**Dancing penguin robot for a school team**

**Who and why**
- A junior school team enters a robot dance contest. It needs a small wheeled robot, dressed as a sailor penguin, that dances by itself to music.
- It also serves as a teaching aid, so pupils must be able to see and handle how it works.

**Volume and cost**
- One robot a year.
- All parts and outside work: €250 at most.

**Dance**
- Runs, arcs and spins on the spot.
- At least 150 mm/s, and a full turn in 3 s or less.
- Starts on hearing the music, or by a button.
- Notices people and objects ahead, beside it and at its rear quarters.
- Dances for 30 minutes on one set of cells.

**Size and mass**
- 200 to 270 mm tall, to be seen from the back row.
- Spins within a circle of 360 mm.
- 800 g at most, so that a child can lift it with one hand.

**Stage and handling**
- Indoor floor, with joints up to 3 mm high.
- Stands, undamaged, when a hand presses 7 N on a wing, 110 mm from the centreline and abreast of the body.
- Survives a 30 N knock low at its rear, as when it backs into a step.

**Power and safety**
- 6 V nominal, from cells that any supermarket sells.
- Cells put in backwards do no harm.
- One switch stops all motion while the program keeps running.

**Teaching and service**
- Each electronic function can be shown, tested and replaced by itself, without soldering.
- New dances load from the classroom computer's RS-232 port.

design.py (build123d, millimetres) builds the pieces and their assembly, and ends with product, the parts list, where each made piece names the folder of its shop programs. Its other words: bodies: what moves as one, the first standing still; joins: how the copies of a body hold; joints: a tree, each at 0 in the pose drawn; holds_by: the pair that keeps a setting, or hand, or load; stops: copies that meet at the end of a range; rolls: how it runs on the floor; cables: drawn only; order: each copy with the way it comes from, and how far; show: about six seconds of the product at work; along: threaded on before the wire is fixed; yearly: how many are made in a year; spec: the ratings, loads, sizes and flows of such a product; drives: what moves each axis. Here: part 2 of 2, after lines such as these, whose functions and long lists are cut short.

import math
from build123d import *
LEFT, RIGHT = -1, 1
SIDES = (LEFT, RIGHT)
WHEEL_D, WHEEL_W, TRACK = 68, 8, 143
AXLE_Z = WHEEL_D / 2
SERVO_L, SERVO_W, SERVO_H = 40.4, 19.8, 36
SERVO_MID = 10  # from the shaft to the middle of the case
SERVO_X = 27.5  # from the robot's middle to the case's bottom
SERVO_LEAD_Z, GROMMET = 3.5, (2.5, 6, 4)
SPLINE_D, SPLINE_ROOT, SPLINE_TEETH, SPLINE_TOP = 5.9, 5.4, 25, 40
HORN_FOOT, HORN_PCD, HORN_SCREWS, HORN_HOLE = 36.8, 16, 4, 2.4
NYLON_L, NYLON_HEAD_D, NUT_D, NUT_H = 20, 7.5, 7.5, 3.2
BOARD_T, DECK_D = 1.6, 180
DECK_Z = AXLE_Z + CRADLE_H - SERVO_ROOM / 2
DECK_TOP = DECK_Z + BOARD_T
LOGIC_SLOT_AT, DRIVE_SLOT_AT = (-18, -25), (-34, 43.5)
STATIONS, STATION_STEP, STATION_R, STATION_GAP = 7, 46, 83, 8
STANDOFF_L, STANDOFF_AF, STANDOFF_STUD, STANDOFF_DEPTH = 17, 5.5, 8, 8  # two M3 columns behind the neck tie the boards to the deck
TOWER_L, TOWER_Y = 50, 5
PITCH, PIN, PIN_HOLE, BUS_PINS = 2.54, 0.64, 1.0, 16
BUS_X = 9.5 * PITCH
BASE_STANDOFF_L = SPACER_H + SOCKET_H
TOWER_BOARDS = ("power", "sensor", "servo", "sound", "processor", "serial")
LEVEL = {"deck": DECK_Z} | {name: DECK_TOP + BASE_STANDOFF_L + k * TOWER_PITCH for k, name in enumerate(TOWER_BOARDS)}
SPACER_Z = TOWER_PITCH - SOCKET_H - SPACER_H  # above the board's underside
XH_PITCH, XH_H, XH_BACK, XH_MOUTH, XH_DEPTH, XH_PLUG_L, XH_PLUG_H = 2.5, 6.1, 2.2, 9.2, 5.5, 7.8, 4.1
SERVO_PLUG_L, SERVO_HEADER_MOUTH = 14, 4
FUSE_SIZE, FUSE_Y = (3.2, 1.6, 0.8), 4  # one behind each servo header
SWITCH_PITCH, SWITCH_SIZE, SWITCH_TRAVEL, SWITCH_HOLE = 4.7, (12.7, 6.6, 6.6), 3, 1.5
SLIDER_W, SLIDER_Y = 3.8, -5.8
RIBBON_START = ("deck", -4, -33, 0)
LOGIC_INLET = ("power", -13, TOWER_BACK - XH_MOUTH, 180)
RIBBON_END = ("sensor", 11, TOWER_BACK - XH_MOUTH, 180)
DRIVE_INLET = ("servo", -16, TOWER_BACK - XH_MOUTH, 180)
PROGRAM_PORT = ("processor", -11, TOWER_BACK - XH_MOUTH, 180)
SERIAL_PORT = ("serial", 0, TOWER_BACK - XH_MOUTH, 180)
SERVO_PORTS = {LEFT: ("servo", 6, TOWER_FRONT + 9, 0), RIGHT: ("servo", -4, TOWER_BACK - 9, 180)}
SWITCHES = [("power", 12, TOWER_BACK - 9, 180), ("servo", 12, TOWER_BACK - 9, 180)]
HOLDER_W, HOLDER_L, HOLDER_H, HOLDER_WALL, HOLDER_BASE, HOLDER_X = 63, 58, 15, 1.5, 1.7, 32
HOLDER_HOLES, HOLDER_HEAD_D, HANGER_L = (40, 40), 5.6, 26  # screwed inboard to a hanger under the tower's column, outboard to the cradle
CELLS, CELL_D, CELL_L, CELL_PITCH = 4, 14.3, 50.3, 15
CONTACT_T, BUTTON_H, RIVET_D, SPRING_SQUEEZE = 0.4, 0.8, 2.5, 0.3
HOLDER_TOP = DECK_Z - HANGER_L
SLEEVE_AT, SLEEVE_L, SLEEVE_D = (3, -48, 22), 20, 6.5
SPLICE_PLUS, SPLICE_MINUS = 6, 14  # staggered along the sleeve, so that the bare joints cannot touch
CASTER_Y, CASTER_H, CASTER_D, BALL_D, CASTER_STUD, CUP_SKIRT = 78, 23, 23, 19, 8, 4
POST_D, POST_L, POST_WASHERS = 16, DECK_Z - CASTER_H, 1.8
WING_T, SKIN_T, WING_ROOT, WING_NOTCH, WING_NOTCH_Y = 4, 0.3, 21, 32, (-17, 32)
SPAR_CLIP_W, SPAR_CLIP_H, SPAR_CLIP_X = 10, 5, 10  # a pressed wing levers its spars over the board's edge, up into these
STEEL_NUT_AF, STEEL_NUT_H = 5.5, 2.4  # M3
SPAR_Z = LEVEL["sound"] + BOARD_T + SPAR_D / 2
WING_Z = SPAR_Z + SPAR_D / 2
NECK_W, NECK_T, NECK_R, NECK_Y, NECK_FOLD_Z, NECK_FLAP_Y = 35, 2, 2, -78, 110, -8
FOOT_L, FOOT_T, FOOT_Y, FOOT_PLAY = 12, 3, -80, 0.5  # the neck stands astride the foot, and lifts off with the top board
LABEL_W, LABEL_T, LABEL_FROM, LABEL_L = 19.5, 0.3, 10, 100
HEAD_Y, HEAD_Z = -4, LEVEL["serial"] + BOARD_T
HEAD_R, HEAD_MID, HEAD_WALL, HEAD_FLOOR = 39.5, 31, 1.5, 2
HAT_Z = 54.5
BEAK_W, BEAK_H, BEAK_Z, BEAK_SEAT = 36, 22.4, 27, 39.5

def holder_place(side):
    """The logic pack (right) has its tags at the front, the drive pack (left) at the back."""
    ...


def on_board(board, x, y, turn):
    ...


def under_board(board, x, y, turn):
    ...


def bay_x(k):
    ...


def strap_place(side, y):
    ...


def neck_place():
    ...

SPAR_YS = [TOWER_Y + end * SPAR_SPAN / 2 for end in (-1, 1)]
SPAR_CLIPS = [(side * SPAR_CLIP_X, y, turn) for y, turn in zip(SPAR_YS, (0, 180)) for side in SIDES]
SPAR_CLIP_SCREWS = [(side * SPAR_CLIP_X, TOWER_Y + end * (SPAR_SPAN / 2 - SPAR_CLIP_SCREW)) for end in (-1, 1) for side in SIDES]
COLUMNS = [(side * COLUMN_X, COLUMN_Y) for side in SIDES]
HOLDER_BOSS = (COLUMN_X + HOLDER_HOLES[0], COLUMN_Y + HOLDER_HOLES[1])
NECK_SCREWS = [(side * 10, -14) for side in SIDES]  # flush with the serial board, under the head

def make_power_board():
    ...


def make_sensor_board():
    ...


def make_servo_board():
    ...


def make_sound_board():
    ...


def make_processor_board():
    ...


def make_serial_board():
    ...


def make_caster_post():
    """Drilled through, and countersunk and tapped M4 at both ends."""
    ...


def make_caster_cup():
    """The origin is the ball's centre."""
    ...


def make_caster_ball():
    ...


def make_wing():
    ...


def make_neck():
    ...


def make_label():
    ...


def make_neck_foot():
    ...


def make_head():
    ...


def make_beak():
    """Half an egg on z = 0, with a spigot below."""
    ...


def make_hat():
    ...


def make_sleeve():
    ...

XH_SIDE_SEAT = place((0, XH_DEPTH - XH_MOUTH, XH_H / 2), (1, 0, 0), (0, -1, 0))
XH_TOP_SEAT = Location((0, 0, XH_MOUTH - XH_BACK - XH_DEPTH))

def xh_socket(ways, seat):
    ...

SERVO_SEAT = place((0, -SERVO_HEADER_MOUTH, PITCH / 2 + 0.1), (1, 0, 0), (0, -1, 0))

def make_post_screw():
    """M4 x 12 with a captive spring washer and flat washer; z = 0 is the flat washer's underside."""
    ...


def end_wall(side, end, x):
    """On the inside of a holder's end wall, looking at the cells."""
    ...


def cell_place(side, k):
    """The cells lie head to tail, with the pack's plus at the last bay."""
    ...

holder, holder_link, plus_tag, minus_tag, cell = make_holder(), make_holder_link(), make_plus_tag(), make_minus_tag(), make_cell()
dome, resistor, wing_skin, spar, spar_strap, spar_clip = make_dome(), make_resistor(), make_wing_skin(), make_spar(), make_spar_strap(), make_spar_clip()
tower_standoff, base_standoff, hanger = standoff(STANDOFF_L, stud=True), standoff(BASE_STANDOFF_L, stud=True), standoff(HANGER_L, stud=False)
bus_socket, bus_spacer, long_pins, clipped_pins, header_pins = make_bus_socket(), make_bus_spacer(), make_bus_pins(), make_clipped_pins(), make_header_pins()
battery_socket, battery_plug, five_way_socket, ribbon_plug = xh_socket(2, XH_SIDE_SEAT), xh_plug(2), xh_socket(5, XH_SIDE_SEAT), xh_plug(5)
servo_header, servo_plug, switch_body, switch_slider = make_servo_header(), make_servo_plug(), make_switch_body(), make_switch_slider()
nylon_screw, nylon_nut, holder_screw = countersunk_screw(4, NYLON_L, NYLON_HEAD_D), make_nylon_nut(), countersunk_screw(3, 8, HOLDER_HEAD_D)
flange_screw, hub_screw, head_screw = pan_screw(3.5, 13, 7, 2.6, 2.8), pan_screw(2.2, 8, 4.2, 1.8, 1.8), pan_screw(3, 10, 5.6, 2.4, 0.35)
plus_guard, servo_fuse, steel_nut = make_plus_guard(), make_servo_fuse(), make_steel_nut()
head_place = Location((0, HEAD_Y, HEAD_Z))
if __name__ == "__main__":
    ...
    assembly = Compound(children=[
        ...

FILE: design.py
        *[holder_place(side) * holder for side in SIDES],  # Holder
        *[end_wall(side, end, x) * Rot(0, 0, turn) * holder_link for side in SIDES for end, x, turn in ((1, -CELL_PITCH, 180), (-1, 0, 0), (1, CELL_PITCH, 180))],  # Holder link
        *[end_wall(side, -1, bay_x(CELLS - 1)) * plus_tag for side in SIDES],  # Plus tag
        *[end_wall(side, -1, bay_x(0)) * minus_tag for side in SIDES],  # Minus tag
        *[cell_place(side, k) * cell for side in SIDES for k in range(CELLS)],  # Cell
        *[end_wall(side, -1 if k % 2 else 1, bay_x(k)) * Pos(0, 0, CONTACT_T) * plus_guard for side in SIDES for k in range(CELLS)],  # Plus guard
        *[Location((side * HOLDER_BOSS[0], HOLDER_BOSS[1], HOLDER_TOP - HOLDER_BASE), (180, 0, 0)) * holder_screw for side in SIDES],  # Holder screw
        *[Location((x, y, HOLDER_TOP - HOLDER_BASE), (180, 0, 0)) * holder_screw for x, y in COLUMNS],  # Hanger screw
        *[Location((x, y, HOLDER_TOP)) * hanger for x, y in COLUMNS],  # Hanger
        *[on_board("deck", x, y, 0) * base_standoff for x, y in COLUMNS],  # Base standoff
        *[on_board(board, x, y, 0) * tower_standoff for board in TOWER_BOARDS[:-1] for x, y in COLUMNS],  # Standoff
        Location(SLEEVE_AT, (0, 90, 0)) * make_sleeve(),  # Splice sleeve-1
        Location((0, CASTER_Y, DECK_Z)) * make_caster_post(),  # Caster post-1
        Location((0, CASTER_Y, BALL_D / 2)) * make_caster_cup(),  # Caster cup-1
        Location((0, CASTER_Y, BALL_D / 2)) * make_caster_ball(),  # Caster ball-1
        Location((0, CASTER_Y, DECK_TOP)) * make_post_screw(),  # Post screw-1
        Location((0, 0, LEVEL["power"])) * make_power_board(),  # Power board-1
        Location((0, 0, LEVEL["sensor"])) * make_sensor_board(),  # Sensor board-1
        Location((0, 0, LEVEL["servo"])) * make_servo_board(),  # Servo board-1
        Location((0, 0, LEVEL["sound"])) * make_sound_board(),  # Sound board-1
        Location((0, 0, LEVEL["processor"])) * make_processor_board(),  # Processor board-1
        Location((0, 0, LEVEL["serial"])) * make_serial_board(),  # Serial board-1
        *[Location((side * BUS_X, TOWER_Y, LEVEL[board])) * bus_socket for board in TOWER_BOARDS for side in SIDES],  # Bus socket
        *[Location((side * BUS_X, TOWER_Y, LEVEL[board])) * long_pins for board in TOWER_BOARDS[:-1] for side in SIDES],  # Bus pins
        *[Location((side * BUS_X, TOWER_Y, LEVEL["serial"])) * clipped_pins for side in SIDES],  # Clipped pins
        *[Location((side * BUS_X, TOWER_Y, LEVEL[board] + SPACER_Z)) * bus_spacer for board in TOWER_BOARDS[:-1] for side in SIDES],  # Bus spacer
        *[on_board(*inlet) * battery_socket for inlet in (LOGIC_INLET, DRIVE_INLET)],  # Battery socket
        *[on_board(*inlet) * XH_SIDE_SEAT * battery_plug for inlet in (LOGIC_INLET, DRIVE_INLET)],  # Battery plug
        on_board(*RIBBON_END) * five_way_socket,  # Ribbon socket-1
        on_board(*PROGRAM_PORT) * five_way_socket,  # Programming socket-1
        on_board(*RIBBON_START) * XH_TOP_SEAT * ribbon_plug,  # Ribbon plug-1
        on_board(*RIBBON_END) * XH_SIDE_SEAT * ribbon_plug,  # Ribbon plug-2
        under_board(*SERIAL_PORT) * xh_socket(3, XH_SIDE_SEAT),  # Serial socket-1
        *[on_board(*SERVO_PORTS[side]) * servo_header for side in SIDES],  # Servo header
        *[on_board(*SERVO_PORTS[side]) * SERVO_SEAT * servo_plug for side in SIDES],  # Servo plug
        *[on_board(*SERVO_PORTS[side]) * Pos(0, FUSE_Y) * servo_fuse for side in SIDES],  # Servo fuse
        *[on_board(*spot) * switch_body for spot in SWITCHES],  # Switch body
        *[on_board(*spot) * switch_slider for spot in SWITCHES],  # Switch slider
        *[Location((0, y, SPAR_Z)) * spar for y in SPAR_YS],  # Spar
        *[strap_place(side, y) * spar_strap for y in SPAR_YS for side in SIDES],  # Spar strap
        *[on_board("sound", *spot) * spar_clip for spot in SPAR_CLIPS],  # Spar clip
        *[Location((x, y, LEVEL["sound"] + BOARD_T + SPAR_CLIP_H)) * head_screw for x, y in SPAR_CLIP_SCREWS],  # Clip screw
        *[Location((x, y, z), (180, 0, 0)) * steel_nut for spots, z in ((SPAR_CLIP_SCREWS, LEVEL["sound"]), (NECK_SCREWS, LEVEL["serial"] - NECK_T)) for x, y in spots],  # Steel nut
        Location((0, 0, WING_Z + SKIN_T)) * make_wing(),  # Wing-1
        *[Location((0, 0, z)) * wing_skin for z in (WING_Z, WING_Z + SKIN_T + WING_T)],  # Wing skin
        Location((0, FOOT_Y + FOOT_L / 2, DECK_TOP)) * make_neck_foot(),  # Neck foot-1
        neck_place() * make_neck(),  # Neck-1
        *[Location((x, y, HEAD_Z)) * holder_screw for x, y in NECK_SCREWS],  # Neck screw
        neck_place() * Pos(LABEL_FROM, 0, -LABEL_T) * make_label(),  # Label-1
        head_place * make_head(),  # Head-1
        head_place * Location((0, -BEAK_SEAT, BEAK_Z), (90, 0, 0)) * make_beak(),  # Beak-1
        head_place * Pos(0, 0, HAT_Z) * make_hat(),  # Hat-1
        *[Location((x, y, HEAD_Z + HEAD_FLOOR)) * head_screw for x, y in COLUMNS],  # Head screw
    ])


def copies(name, first, last=None):
    """Names of a piece's copies: 1 to first, or first to last."""
    return [f"{name}-{k}" for k in (range(first, last + 1) if last else range(1, first + 1))]


def own(name, side, count):
    """The copies of a piece that belong to one side."""
    start = 1 + count * SIDES.index(side)
    return copies(name, start, start + count - 1)


def thread(d, pitch, start, end, male=True):
    return [{"male": male, "d": d, "pitch": pitch, "from": [0, 0, start], "to": [0, 0, end]}]


def standoff_piece(length, stud, grams):
    foot = thread(3, 0.5, 0, -STANDOFF_STUD) if stud else thread(3, 0.5, 0, STANDOFF_DEPTH, male=False)
    return {"bought": f"nylon hexagon standoff M3 x {length:g}, {'male' if stud else 'female'}-female", "material": "PA6", "finish": "black plastic", "grams": grams,
            "threads": thread(3, 0.5, length, length - STANDOFF_DEPTH, male=False) + foot}


SERVO = "hobby servo, standard size, 6 V 1 A, 0.4 Nm, converted to turn endlessly"
HOLDER = "battery holder 4 x AA, flat, with cell clips, 8 N springs and solder tags"
SOCKET = "stack-through socket strip 1 x 16, 2.54 mm, 3 A, body 8.5, tails 14.8 (Samtec SSQ-116-04-T-S)"
HEADER = "pin header strip 1 x 16, 2.54 mm, 3 A"
SWITCH = "slide switch SPDT 28 V 6 A, right angle, with detent"
CASTER = "ball caster 19 mm, steel ball, with M4 stud"
LAMINATE = "#77734d plastic"

PIECES = {
    "Deck": {"folder": "deck", "material": "FR4", "finish": LAMINATE},
    **{f"{name.capitalize()} board": {"folder": f"{name}_board", "material": "FR4", "finish": LAMINATE} for name in TOWER_BOARDS},
    "Left cradle": {"folder": "left_cradle", "material": "PETG", "finish": "black plastic"},
    "Right cradle": {"folder": "right_cradle", "material": "PETG", "finish": "black plastic"},
    "Hub": {"folder": "hub", "material": "PETG", "finish": "#d8c410 plastic"},
    "Tyre": {"folder": "tyre", "material": "foam", "finish": "#404040 foam"},
    "Caster post": {"folder": "caster_post", "material": "acetal (POM)", "finish": "black plastic"},
    "Spar": {"folder": "spar", "material": "spring steel", "finish": "tin steel"},
    "Spar clip": {"folder": "spar_clip", "material": "PETG", "finish": "black plastic"},
    "Plus guard": {"folder": "plus_guard", "material": "PETG", "finish": "black plastic"},
    "Wing": {"folder": "wing", "material": "foam", "finish": "white foam"},
    "Wing skin": {"folder": "wing_skin", "material": "card", "finish": "#b89468 card"},
    "Spar strap": {"folder": "spar_strap", "material": "card", "finish": "#b89468 card"},
    "Neck": {"folder": "neck", "material": "card", "finish": "#eeeae2 card"},
    "Neck foot": {"folder": "neck_foot", "material": "foam", "finish": "white foam"},
    "Label": {"folder": "label", "material": "card", "finish": "#e2e6ee card"},
    "Head": {"folder": "head", "material": "PA12", "finish": "black paint"},
    "Beak": {"folder": "beak", "material": "PA12", "finish": "#c01c16 paint"},
    "Hat": {"folder": "hat", "material": "PA12", "finish": "#c8301c paint"},
    "Servo case": {"bought": SERVO, "material": "ABS", "finish": "black plastic", "grams": 36},
    "Servo output": {"bought": SERVO, "material": "PA6", "finish": "white plastic", "grams": 2, "threads": thread(3, 0.5, SPLINE_TOP, SPLINE_TOP - 8, male=False)},
    "Horn": {"bought": "round servo horn 21 mm, 25 teeth, four holes opened to 2.4", "material": "PA6", "finish": "white plastic", "grams": 1.2},
    "Holder": {"bought": HOLDER, "material": "PP", "finish": "black plastic", "grams": 13},
    "Holder link": {"bought": HOLDER, "material": "spring steel", "finish": "nickel", "grams": 0.7, "flexible": True},
    "Plus tag": {"bought": HOLDER, "material": "brass C260", "finish": "nickel", "grams": 0.4},
    "Minus tag": {"bought": HOLDER, "material": "spring steel", "finish": "nickel", "grams": 0.4, "flexible": True},
    "Cell": {"bought": "CELL AA", "grams": 23},
    "Splice sleeve": {"bought": "heat-shrink sleeve 6.4 x 20", "material": "TPE", "finish": "black rubber", "grams": 0.5},
    "Caster cup": {"bought": CASTER, "material": "acetal (POM)", "finish": "black plastic", "grams": 6, "threads": thread(4, 0.7, CASTER_H - BALL_D / 2, CASTER_H - BALL_D / 2 + CASTER_STUD)},
    "Caster ball": {"bought": CASTER, "material": "bearing steel 100Cr6", "finish": "chrome", "grams": 28},
    "Detector": {"bought": "infrared phototransistor 5 mm, SFH 300 FA", "finish": "#0c1216 plastic", "grams": 0.3},
    "Emitter": {"bought": "infrared LED 5 mm, 880 nm, 100 mA", "finish": "clear", "grams": 0.3},
    "Resistor": {"bought": "axial resistor 0207, 0.25 W (10k at each detector, 100R at each emitter)", "finish": "#cfa77c paint", "grams": 0.25},
    "Header strip": {"bought": HEADER, "material": "PBT-GF30", "finish": "black plastic", "grams": 0.35},
    "Header pins": {"bought": HEADER, "material": "brass C260", "finish": "nickel", "grams": 0.6},
    "Bus socket": {"bought": SOCKET, "material": "PBT-GF30", "finish": "#26282c plastic", "grams": 1.1},
    "Bus pins": {"bought": SOCKET, "material": "phosphor bronze", "finish": "nickel", "grams": 1.1},
    "Clipped pins": {"bought": SOCKET, "material": "phosphor bronze", "finish": "nickel", "grams": 0.4},
    "Bus spacer": {"bought": "pin spacer strip 1 x 16, 2.54 mm", "material": "PBT-GF30", "finish": "#26282c plastic", "grams": 0.35},
    "Deck socket": {"bought": "JST B5B-XH-A header, 3 A", "finish": "white plastic", "grams": 0.6},
    "Ribbon socket": {"bought": "JST S5B-XH-A header, 3 A", "finish": "white plastic", "grams": 0.7},
    "Programming socket": {"bought": "JST S5B-XH-A header, 3 A", "finish": "white plastic", "grams": 0.7},
    "Ribbon plug": {"bought": "JST XHP-5 plug with crimp terminals, 3 A", "finish": "white plastic", "grams": 0.6},
    "Battery socket": {"bought": "JST S2B-XH-A header, 3 A", "finish": "white plastic", "grams": 0.4},
    "Battery plug": {"bought": "JST XHP-2 plug with crimp terminals, 3 A", "finish": "white plastic", "grams": 0.3},
    "Serial socket": {"bought": "JST S3B-XH-A header, 3 A", "finish": "white plastic", "grams": 0.5},
    "Servo header": {"bought": "pin header 1 x 3, 2.54 mm, right angle, 3 A", "finish": "black plastic", "grams": 0.2},
    "Servo plug": {"bought": "keyed 3-way plug 2.54 mm with crimp terminals, 3 A", "finish": "black plastic", "grams": 0.4},
    "Switch body": {"bought": SWITCH, "finish": "#a02020 plastic", "grams": 1.8},
    "Switch slider": {"bought": SWITCH, "finish": "black plastic", "grams": 0.2},
    "Nylon screw": {"bought": "nylon countersunk screw DIN 965 M4x20", "material": "PA6", "finish": "#e6e8ea plastic", "grams": 0.3, "threads": thread(4, 0.7, -2, -NYLON_L)},
    "Nylon nut": {"bought": "nylon round thumb nut M4", "material": "PA6", "finish": "#e6e8ea plastic", "grams": 0.1, "threads": thread(4, 0.7, 0, NUT_H, male=False)},
    "Standoff": standoff_piece(STANDOFF_L, True, 0.5),
    "Base standoff": standoff_piece(BASE_STANDOFF_L, True, 0.3),
    "Hanger": standoff_piece(HANGER_L, False, 0.7),
    "Hanger screw": {"bought": "countersunk screw DIN 965 M3x8", "finish": "zinc steel", "grams": 0.4, "threads": thread(3, 0.5, -1.3, -8)},
    "Holder screw": {"bought": "countersunk screw for plastics 3 x 8", "finish": "zinc steel", "grams": 0.4, "threads": thread(3, -1.3, -1.3, -8)},
    "Flange screw": {"bought": "TAPPING 3.5x13"},
    "Hub screw": {"bought": "TAPPING 2.2x8"},
    "Head screw": {"bought": "ISO7045 M3x10"},
    "Clip screw": {"bought": "ISO7045 M3x10"},
    "Neck screw": {"bought": "countersunk screw DIN 965 M3x8", "finish": "zinc steel", "grams": 0.4, "threads": thread(3, 0.5, -1.3, -8)},
    "Steel nut": {"bought": "hexagon nut ISO 4032 M3", "finish": "zinc steel", "grams": 0.4, "threads": thread(3, 0.5, 0, STEEL_NUT_H, male=False)},
    "Servo fuse": {"bought": "resettable fuse, size 1206, 16 V, holds 0.35 A, trips at 0.75 A", "finish": "#3c8c3c plastic", "grams": 0.02},
    "Shaft screw": {"bought": "ISO7045 M3x8"},
    "Post screw": {"bought": "pan head screw with captive spring and flat washer DIN 6900 M4x12", "finish": "zinc steel", "grams": 2.6, "threads": thread(4, 0.7, 0, POST_WASHERS - 12)},
}


# ---------------------------------------------------------------- what is fastened to what

def level_copies(name, board):
    """The left and the right copy of a bus strip on one tower board."""
    k = TOWER_BOARDS.index(board)
    return copies(name, 2 * k + 1, 2 * k + 2)


def bus_rows(board):
    if board == "deck":
        return copies("Header pins", 2)
    return copies("Clipped pins", 2) if board == TOWER_BOARDS[-1] else level_copies("Bus pins", board)


def board_copy(board):
    return "Deck-1" if board == "deck" else f"{board.capitalize()} board-1"


SOLDERED = {
    "deck": [*copies("Detector", STATIONS), *copies("Emitter", STATIONS), *copies("Resistor", 2 * STATIONS), "Deck socket-1"],
    "power": ["Battery socket-1", "Switch body-1"],
    "sensor": ["Ribbon socket-1"],
    "servo": ["Battery socket-2", "Switch body-2", *copies("Servo header", 2), *copies("Servo fuse", 2)],
    "sound": [],
    "processor": ["Programming socket-1"],
    "serial": ["Serial socket-1"],
}
PLUGGED = [("Battery plug-1", "Battery socket-1"), ("Battery plug-2", "Battery socket-2"), ("Ribbon plug-1", "Deck socket-1"),
           ("Ribbon plug-2", "Ribbon socket-1"), ("Servo plug-1", "Servo header-1"), ("Servo plug-2", "Servo header-2")]
JOINS = [
    *[[part, board_copy(board), "solder"] for board, parts in SOLDERED.items() for part in parts + bus_rows(board)],
    *[[spacer, row, "press"] for board in TOWER_BOARDS[:-1] for spacer, row in zip(level_copies("Bus spacer", board), bus_rows(board))],
    *[[socket, row, "press"] for board in TOWER_BOARDS for socket, row in zip(level_copies("Bus socket", board), bus_rows(board))],
    # Sockets and plugs grip by their spring contacts, and the standoffs carry the tower's loads
    *[[socket, row, "press"] for below, board in zip(LEVEL, TOWER_BOARDS) for socket, row in zip(level_copies("Bus socket", board), bus_rows(below))],
    *[[plug, socket, "press"] for plug, socket in PLUGGED],
    *[[cell, holder, "snap"] for side, holder in zip(SIDES, copies("Holder", 2)) for cell in own("Cell", side, CELLS)],
    *[[f"Tyre-{k}", f"Hub-{k}", "glue"] for k in (1, 2)],
    *[[f"{name}-{2 * k - n}", f"Spar-{k}", how] for name, how in (("Spar clip", "glue"), ("Spar strap", "glue")) for k in (1, 2) for n in (1, 0)],
    *[[strap, "Wing skin-1", "glue"] for strap in copies("Spar strap", 4)],
    *[[skin, "Wing-1", "glue"] for skin in copies("Wing skin", 2)],
    *[[guard, metal, "glue"] for side in SIDES for guard, metal in zip(own("Plus guard", side, CELLS), own("Holder link", side, 3) + own("Plus tag", side, 1))],
    ["Neck foot-1", "Deck-1", "glue"],
    ["Label-1", "Neck-1", "glue"],
    ["Beak-1", "Head-1", "glue"],
    ["Hat-1", "Head-1", "snap"],
]


# ---------------------------------------------------------------- order of assembly

UP, DOWN, FRONT, BACK = [0, 0, 1], [0, 0, -1], [0, -1, 0], [0, 1, 0]


def put(names, way, travel):
    return {"put": names, "from": way, "travel": travel}


def drive_steps(side, name):
    out, wheel = [side, 0, 0], f"{name} wheel"
    return [
        put([f"{name.capitalize()} cradle-1"], DOWN, 20),
        put(own("Nylon screw", side, 3), DOWN, 45),
        put(own("Nylon nut", side, 3), UP, 25),
        put(own("Servo case", side, 1) + own("Servo output", side, 1), DOWN, 30),
        put(own("Flange screw", side, 4), out, 20),
        {"group": wheel, "steps": [
            {"put": own("Hub", side, 1)},
            put(own("Tyre", side, 1), out, 12),
            put(own("Horn", side, 1), [-side, 0, 0], 15),
            put(own("Hub screw", side, HORN_SCREWS), [-side, 0, 0], 12)]},
        {"put": [f"@{wheel}"], "path": [[side * (SPLINE_TOP - HORN_FOOT + 0.2), 0, 0], [0, 0, -70]]},
        put(own("Shaft screw", side, 1), out, 15),
    ]


def holder_steps(side):
    return [put([name for piece, count in (("Holder", 1), ("Holder link", 3), ("Plus tag", 1), ("Minus tag", 1)) for name in own(piece, side, count)], DOWN, 25),
            put(own("Holder screw", side, 1) + own("Hanger screw", side, 1), DOWN, 25),
            *[{"put": own("Plus guard", side, CELLS)[k::2], "path": [[0, way * side * 2, 0], [0, 0, -25]]} for k, way in ((0, -1), (1, 1))]]


def board_steps(board, first=(), last=()):
    """A tower board is fitted out on the bench, plugged on, and screwed down by the next two standoffs."""
    below_top = board != TOWER_BOARDS[-1]
    steps = [{"put": [board_copy(board)]}]
    steps += [put(list(unit), DOWN, 25) for unit in zip(level_copies("Bus socket", board), bus_rows(board))]
    if below_top:
        steps.append(put(level_copies("Bus spacer", board), UP, 15))
    steps += first
    for part in SOLDERED[board]:
        unit = [part, part.replace("body", "slider")] if "Switch" in part else [part]
        steps.append(put(unit, DOWN if board == SERIAL_PORT[0] else UP, 12))
    screw_down = [put(level_copies("Standoff", board), UP, 25)] if below_top else []
    return [{"group": f"{board} level", "steps": [*steps, *last]}, put([f"@{board} level"], UP, 20), *screw_down]


ORDER = [
    {"put": ["Deck-1"]},
    *[put(list(unit), UP, 10) for unit in zip(copies("Header strip", 2), bus_rows("deck"))],
    put(copies("Resistor", 2 * STATIONS), UP, 10),
    put(copies("Detector", STATIONS), UP, 10),
    put(copies("Emitter", STATIONS), DOWN, 10),
    put(["Deck socket-1"], UP, 10),
    put(copies("Base standoff", 2), UP, 15),
    put(copies("Hanger", 2), DOWN, 15),
    *drive_steps(LEFT, "left"),
    *drive_steps(RIGHT, "right"),
    put(["Caster post-1"], DOWN, 15),
    put(["Post screw-1"], UP, 15),
    put(["Caster cup-1", "Caster ball-1"], DOWN, 15),
    *holder_steps(LEFT),
    *holder_steps(RIGHT),
    put(["Splice sleeve-1"], FRONT, 50),
    put(["Ribbon plug-1"], UP, 15),
    *[step for board in TOWER_BOARDS[:3] for step in board_steps(board)],
    put(["Battery plug-1", "Battery plug-2", "Ribbon plug-2", "Servo plug-2"], BACK, 20),
    put(["Servo plug-1"], FRONT, 20),
    {"group": "wings", "steps": [
        {"put": ["Wing-1"]},
        put(["Wing skin-2"], UP, 10),
        put(["Wing skin-1"], DOWN, 10),
        put(copies("Spar", 2), DOWN, 10),
        put(copies("Spar strap", 4), DOWN, 10)]},
    *board_steps("sound", first=[put(["@wings"], UP, 20)],
                 last=[put(copies("Spar clip", 4), UP, 12), put(copies("Clip screw", 4), UP, 15), put(copies("Steel nut", 4), DOWN, 10)]),
    *board_steps("processor"),
    put(["Neck foot-1"], UP, 10),
    *board_steps("serial", last=[put(["Neck-1"], DOWN, 15), put(copies("Neck screw", 2), UP, 15), put(copies("Steel nut", 5, 6), DOWN, 10)]),
    put(["Head-1"], UP, 10),
    put(copies("Head screw", 2), UP, 85),
    put(["Beak-1"], FRONT, 12),
    put(["Label-1"], FRONT, 15),
    put(["Hat-1"], UP, 25),
    put(copies("Cell", 2 * CELLS), DOWN, 20),
]


# ---------------------------------------------------------------- cables

WIRE_D, RIBBON_D = 1.2, 1.0
WHITE, RED, BLACK, ORANGE, BROWN = (f"{colour} plastic" for colour in ("#ececec", "#c8202c", "#141414", "#d87818", "#8c2c14"))
GREEN, BLUE, PURPLE, GREY = (f"{colour} plastic" for colour in ("#3c8c3c", "#1c78c8", "#6c4c98", "#8c8c98"))
FLAT, UPRIGHT, DEEP = Vector(1, 0, 0), Vector(0, 0, 1), Vector(0, 1, 0)


def slant(*ways):
    return sum(ways, Vector()).normalized()


def wire(finish, d, points):
    points = [Vector(point) for point in points]
    ways = [(point - before).normalized() + (after - point).normalized() for before, point, after in zip(points, points[1:], points[2:])]
    ways = [points[1] - points[0], *ways, points[-1] - points[-2]]
    return {"d": d, "finish": finish, "through": [["chassis", [round(v, 2) for v in point], [round(v, 3) for v in way.normalized()]] for point, way in zip(points, ways)]}


def lead(finishes, d, route):
    """Cores side by side. Each row of the route is a point and the step from core to core, in core diameters."""
    middle = (len(finishes) - 1) / 2
    return [wire(finish, d, [Vector(point) + across * d * (k - middle) for point, across in route]) for k, finish in enumerate(finishes)]


def plug_end(seat, length, pitch, d, shift=0):
    """The last two rows of a route: straight into the back of a plug."""
    across = Plane(seat).x_dir * pitch / d
    return [((seat * Pos(shift * pitch, 0, length + out)).position, across) for out in (3, -1)]


def core(finish, start, half, route):
    """One core of a pair: its own first points, then half a diameter to one side of the pair's route."""
    return wire(finish, WIRE_D, [*start, *[Vector(point) + across * WIRE_D * half for point, across in route]])


def servo_start(side):
    return [((side * (SERVO_X + SERVO_LEAD_Z), y, AXLE_Z), UPRIGHT) for y in (SERVO_MID - SERVO_L / 2 - GROMMET[0], -17)]


def servo_end(side):
    return plug_end(on_board(*SERVO_PORTS[side]) * SERVO_SEAT, SERVO_PLUG_L, PITCH, WIRE_D)


def xh_end(spot, seat=XH_SIDE_SEAT, d=WIRE_D, shift=0):
    return plug_end(on_board(*spot) * seat, XH_PLUG_L, XH_PITCH, d, shift)


def tag(side, bay):
    return (end_wall(side, -1, bay_x(bay)) * Pos(0, 5, -HOLDER_WALL - CONTACT_T)).position


def in_sleeve(along, rise):
    return Vector(SLEEVE_AT) + Vector(along, 0, rise * WIRE_D / 2)


LOGIC_ROUTE = [
    (in_sleeve(-3, 0), UPRIGHT), ((-10, -45, 26), UPRIGHT), ((-17, -32, 38), slant(UPRIGHT, -DEEP)), ((*LOGIC_SLOT_AT, DECK_Z), -DEEP),
    ((-21.5, -21, 52), slant(UPRIGHT, -DEEP)), ((-27.3, -14, 50.7), UPRIGHT), ((-29.5, -4, 50.5), UPRIGHT), ((-36, 0, 51), UPRIGHT), ((-46, 0, 52), UPRIGHT),
    ((-57, 0.4, 54), UPRIGHT), ((-62.8, 6, 54.5), UPRIGHT), ((-58, 12.5, 53.5), UPRIGHT), ((-49, 22, 51), UPRIGHT), ((-40, 34, 52), UPRIGHT),
    ((-26, 42.5, 58), slant(UPRIGHT, -FLAT, DEEP)), ((-16, 43.5, 63.5), FLAT + DEEP), *[(point, -across) for point, across in xh_end(LOGIC_INLET)]]
DRIVE_ROUTE = [
    ((*DRIVE_SLOT_AT, DECK_Z - 2), -FLAT), ((*DRIVE_SLOT_AT, DECK_TOP + 2), -FLAT), ((-35.5, 43, 62), -FLAT), ((-39, 43, 78), -FLAT),
    ((-36, 43, 88), slant(-FLAT, UPRIGHT)), ((-26, 44, 97), slant(UPRIGHT, DEEP)), ((-18, 42.5, 101.5), FLAT + DEEP),
    *[(point, -across) for point, across in xh_end(DRIVE_INLET)]]

# Rails
#   drive: left pack, 4 x AA, 6 V, 0.7 A at rated torque, 2 A for a moment at a start. Orange and brown pair, servo board: resettable
#          fuse (holds 1 A, trips by 1.8 A), stop switch, 470 uF, then for each servo its own resettable fuse (holds 0.35 A, trips at 0.75 A)
#          and one white-red-black lead; the driver is inside the servo.
#   logic: right pack, 4 x AA, 6 V, 0.05 A, and 0.3 A for the 0.2 ms of a flash, which 470 uF supply. Red and black pair, splice,
#          power board: 0.5 A resettable fuse, main switch, 5 V low-dropout regulator, then the bus to every board.
#   Both packs share the bus's ground. On each rail a series transistor blocks cells that are put in the wrong way round.
# Signals
#   servo pulses: processor RC1 and RC2, bus, 220R on the servo board, white cores. No brakes, encoders or fans.
#   detectors: the five front and side ones by the ribbon, the two rear ones by the bus, to the sensor board's multiplexer and AN0.
#   emitters: 5 V from the bus, switched to ground by the sensor board's transistor. Microphone: sound board, bus, AN1.
#   start and reset buttons: deck, bus, RB0 and MCLR. Logic pack's voltage: power board, bus, AN2, against 2.5 V on AN4.
CABLES = [
    *lead((WHITE, RED, BLACK), WIRE_D, [
        *servo_start(LEFT), ((-34.2, -23, 40), FLAT), ((-34.4, -23, 48), FLAT), ((-29.5, -26, 66), FLAT), ((-23, -29, 85), FLAT),
        ((-6, -38, 107), -UPRIGHT), ((20, -33, 110), -UPRIGHT), ((42, -16, 92), slant(FLAT, -DEEP)), ((52, 1, 71), slant(FLAT, UPRIGHT / 2)), ((52.5, 10, 61), UPRIGHT),
        ((45, 12, 60), UPRIGHT), ((36, 11.5, 61.5), UPRIGHT), ((32.2, 6, 64), UPRIGHT), ((35, -10, 70.5), UPRIGHT),
        ((33, -26, 80), UPRIGHT), ((21, -38, 91), slant(UPRIGHT, DEEP)), ((9.5, -41.5, 98.5), FLAT + DEEP), *servo_end(LEFT)]),
    *lead((WHITE, RED, BLACK), WIRE_D, [
        *servo_start(RIGHT), ((24, -26, 35), UPRIGHT), ((0, -29.5, 38), UPRIGHT), ((-13, -26, 33), UPRIGHT), ((-24, -23.5, 35), UPRIGHT), ((-29.6, -23, 42), FLAT),
        ((-29.6, -23, 47.5), FLAT), ((-30, -17, 53), FLAT), ((-31, -5, 55), UPRIGHT), ((-32.2, 6, 57), UPRIGHT), ((-38, 12, 65), UPRIGHT),
        ((-50, 12, 76), FLAT), ((-60, 10, 88), FLAT), ((-64, 9, 102), FLAT), ((-59, 20, 113), FLAT), ((-38, 44, 109), slant(FLAT, -DEEP)),
        ((-12, 52, 101), -FLAT - DEEP), *servo_end(RIGHT)]),
    wire(RED, WIRE_D, [tag(RIGHT, CELLS - 1), (57, -14, 18.5), (57, -23, 22), (53, -30, 26), (41, -36, 26), (30, -45, 25.5), (31, -54, 20), (42, -54, 16), (49, -48, 18),
                       (45, -43, 22.5), (37, -47, 23), (30, -48, 22.6), in_sleeve(SLEEVE_L + 2, 1), in_sleeve(SPLICE_PLUS, 1)]),
    wire(BLACK, WIRE_D, [tag(RIGHT, 0), (10, -15, 17.5), (13, -26, 18), (24, -39, 18), (34, -48, 17), (43, -50, 17.5), (46, -44, 19.5), (40, -41, 21), (32, -46.5, 20),
                         in_sleeve(SLEEVE_L + 2, -1), in_sleeve(SPLICE_MINUS, -1)]),
    core(RED, [in_sleeve(SPLICE_PLUS, 1)], 0.5, LOGIC_ROUTE),
    core(BLACK, [in_sleeve(SPLICE_MINUS, -1)], -0.5, LOGIC_ROUTE),
    core(ORANGE, [tag(LEFT, CELLS - 1), (-51, 55, 21), (-42, 50, 30), (-35.5, 44.5, 38)], 0.5, DRIVE_ROUTE),
    core(BROWN, [tag(LEFT, 0), (-13, 55, 21), (-24, 50, 29), (-32, 44.5, 37)], -0.5, DRIVE_ROUTE),
    *lead((GREEN, BLUE), RIBBON_D, [
        *xh_end(RIBBON_START, XH_TOP_SEAT, RIBBON_D, -1.5)[::-1], ((-3, -32.5, 71), FLAT - UPRIGHT), ((10, -29, 75), -UPRIGHT), ((28, -24, 76.5), -UPRIGHT),
        ((33.5, -15, 80), -UPRIGHT), ((32.5, 8, 83), -UPRIGHT), ((32, 30, 83), -UPRIGHT), ((26, 40, 82.5), slant(DEEP, -UPRIGHT)), ((17.5, 41, 82.5), DEEP - FLAT),
        *xh_end(RIBBON_END, d=RIBBON_D, shift=-1.5)]),
    *lead((PURPLE, GREY, WHITE), RIBBON_D, [
        *xh_end(RIBBON_START, XH_TOP_SEAT, RIBBON_D, 1)[::-1], ((0, -38.5, 65.5), FLAT), ((6, -42.5, 60), slant(FLAT, UPRIGHT)), ((18, -30, 55.5), UPRIGHT),
        ((29, -23.5, 57), UPRIGHT), ((33.5, -14, 56), UPRIGHT), ((32, 0, 53.5), UPRIGHT), ((32, 8, 53.5), UPRIGHT), ((37, 14, 52), UPRIGHT), ((46, 16, 52), UPRIGHT),
        ((49, 23, 53), UPRIGHT), ((42, 31, 57), UPRIGHT), ((26, 45, 72), slant(UPRIGHT, DEEP, FLAT)), ((12, 45, 81.5), DEEP - FLAT), *xh_end(RIBBON_END, d=RIBBON_D, shift=1)]),
]


# ---------------------------------------------------------------- the product

WHEELS = {LEFT: "left wheel", RIGHT: "right wheel"}
SWITCH_NAMES = ("main switch", "stop switch")

product = {
    "name": "Dancing penguin robot",
    "yearly": 1,
    "pieces": PIECES,
    "bodies": {
        "chassis": ["Deck-1"],
        **{name: [copy for piece, count in (("Servo output", 1), ("Horn", 1), ("Shaft screw", 1), ("Hub", 1), ("Tyre", 1), ("Hub screw", HORN_SCREWS))
                  for copy in own(piece, side, count)] for side, name in WHEELS.items()},
        "caster ball": ["Caster ball-1"],
        **{name: [slider] for name, slider in zip(SWITCH_NAMES, copies("Switch slider", 2))},
    },
    "joins": JOINS,
    "joints": [
        *[{"name": name, "type": "hinge", "on": "chassis", "moves": name, "at": [side * TRACK / 2, 0, AXLE_Z], "axis": [1, 0, 0]} for side, name in WHEELS.items()],
        {"name": "caster ball", "type": "hinge", "on": "chassis", "moves": "caster ball", "at": [0, CASTER_Y, BALL_D / 2], "axis": [1, 0, 0]},
        *[{"name": name, "type": "slide", "on": "chassis", "moves": name, "at": list((on_board(*spot) * Pos(0, SLIDER_Y, SWITCH_SIZE[2] / 2)).position),
           "axis": [-1, 0, 0], "range": [0, SWITCH_TRAVEL], "holds_by": [f"Switch slider-{k}", f"Switch body-{k}"]}
          for k, name, spot in zip((1, 2), SWITCH_NAMES, SWITCHES)],
    ],
    "stops": [{"joint": name, "at": end, "between": [f"Switch slider-{k}", f"Switch body-{k}"]} for k, name in enumerate(SWITCH_NAMES, 1) for end in (0, SWITCH_TRAVEL)],
    "drives": [{"joint": name, "by": own("Servo case", side, 1) + own("Servo output", side, 1), "rated": 0.13, "peak": 0.4, "speed": 315} for side, name in WHEELS.items()],
    "rolls": {"along": FRONT, "wheels": [["left wheel", "Tyre-1"], ["right wheel", "Tyre-2"], ["caster ball", "Caster ball-1"]]},
    "cables": CABLES,
    "order": ORDER,
    # Every change of speed is ramped, to 1.2 m/s2 at most, half of what would lift the caster.
    "show": [
        {"move": {"roll": 180}, "seconds": 1.6},
        *[{"move": {"roll": step}, "seconds": 0.55} for step in (120, 180, 120, 180)],
        {"move": {"roll": -40}, "seconds": 1.9},
        {"move": {"roll": 0}, "seconds": 0.5},
    ],
    "spec": {
        "grams": 690,
        "volts": 6,
        "loads": [
            {"on": "Wing skin-2", "newtons": 7, "way": DOWN, "at": [110, TOWER_Y, WING_Z + WING_T + 2 * SKIN_T]},  # a hand on a wing, until the robot tips
            {"on": "Caster cup-1", "newtons": 30, "way": FRONT, "at": [0, CASTER_Y + CASTER_D / 2, BALL_D / 2]},  # a knock against a step
        ],
    },
}
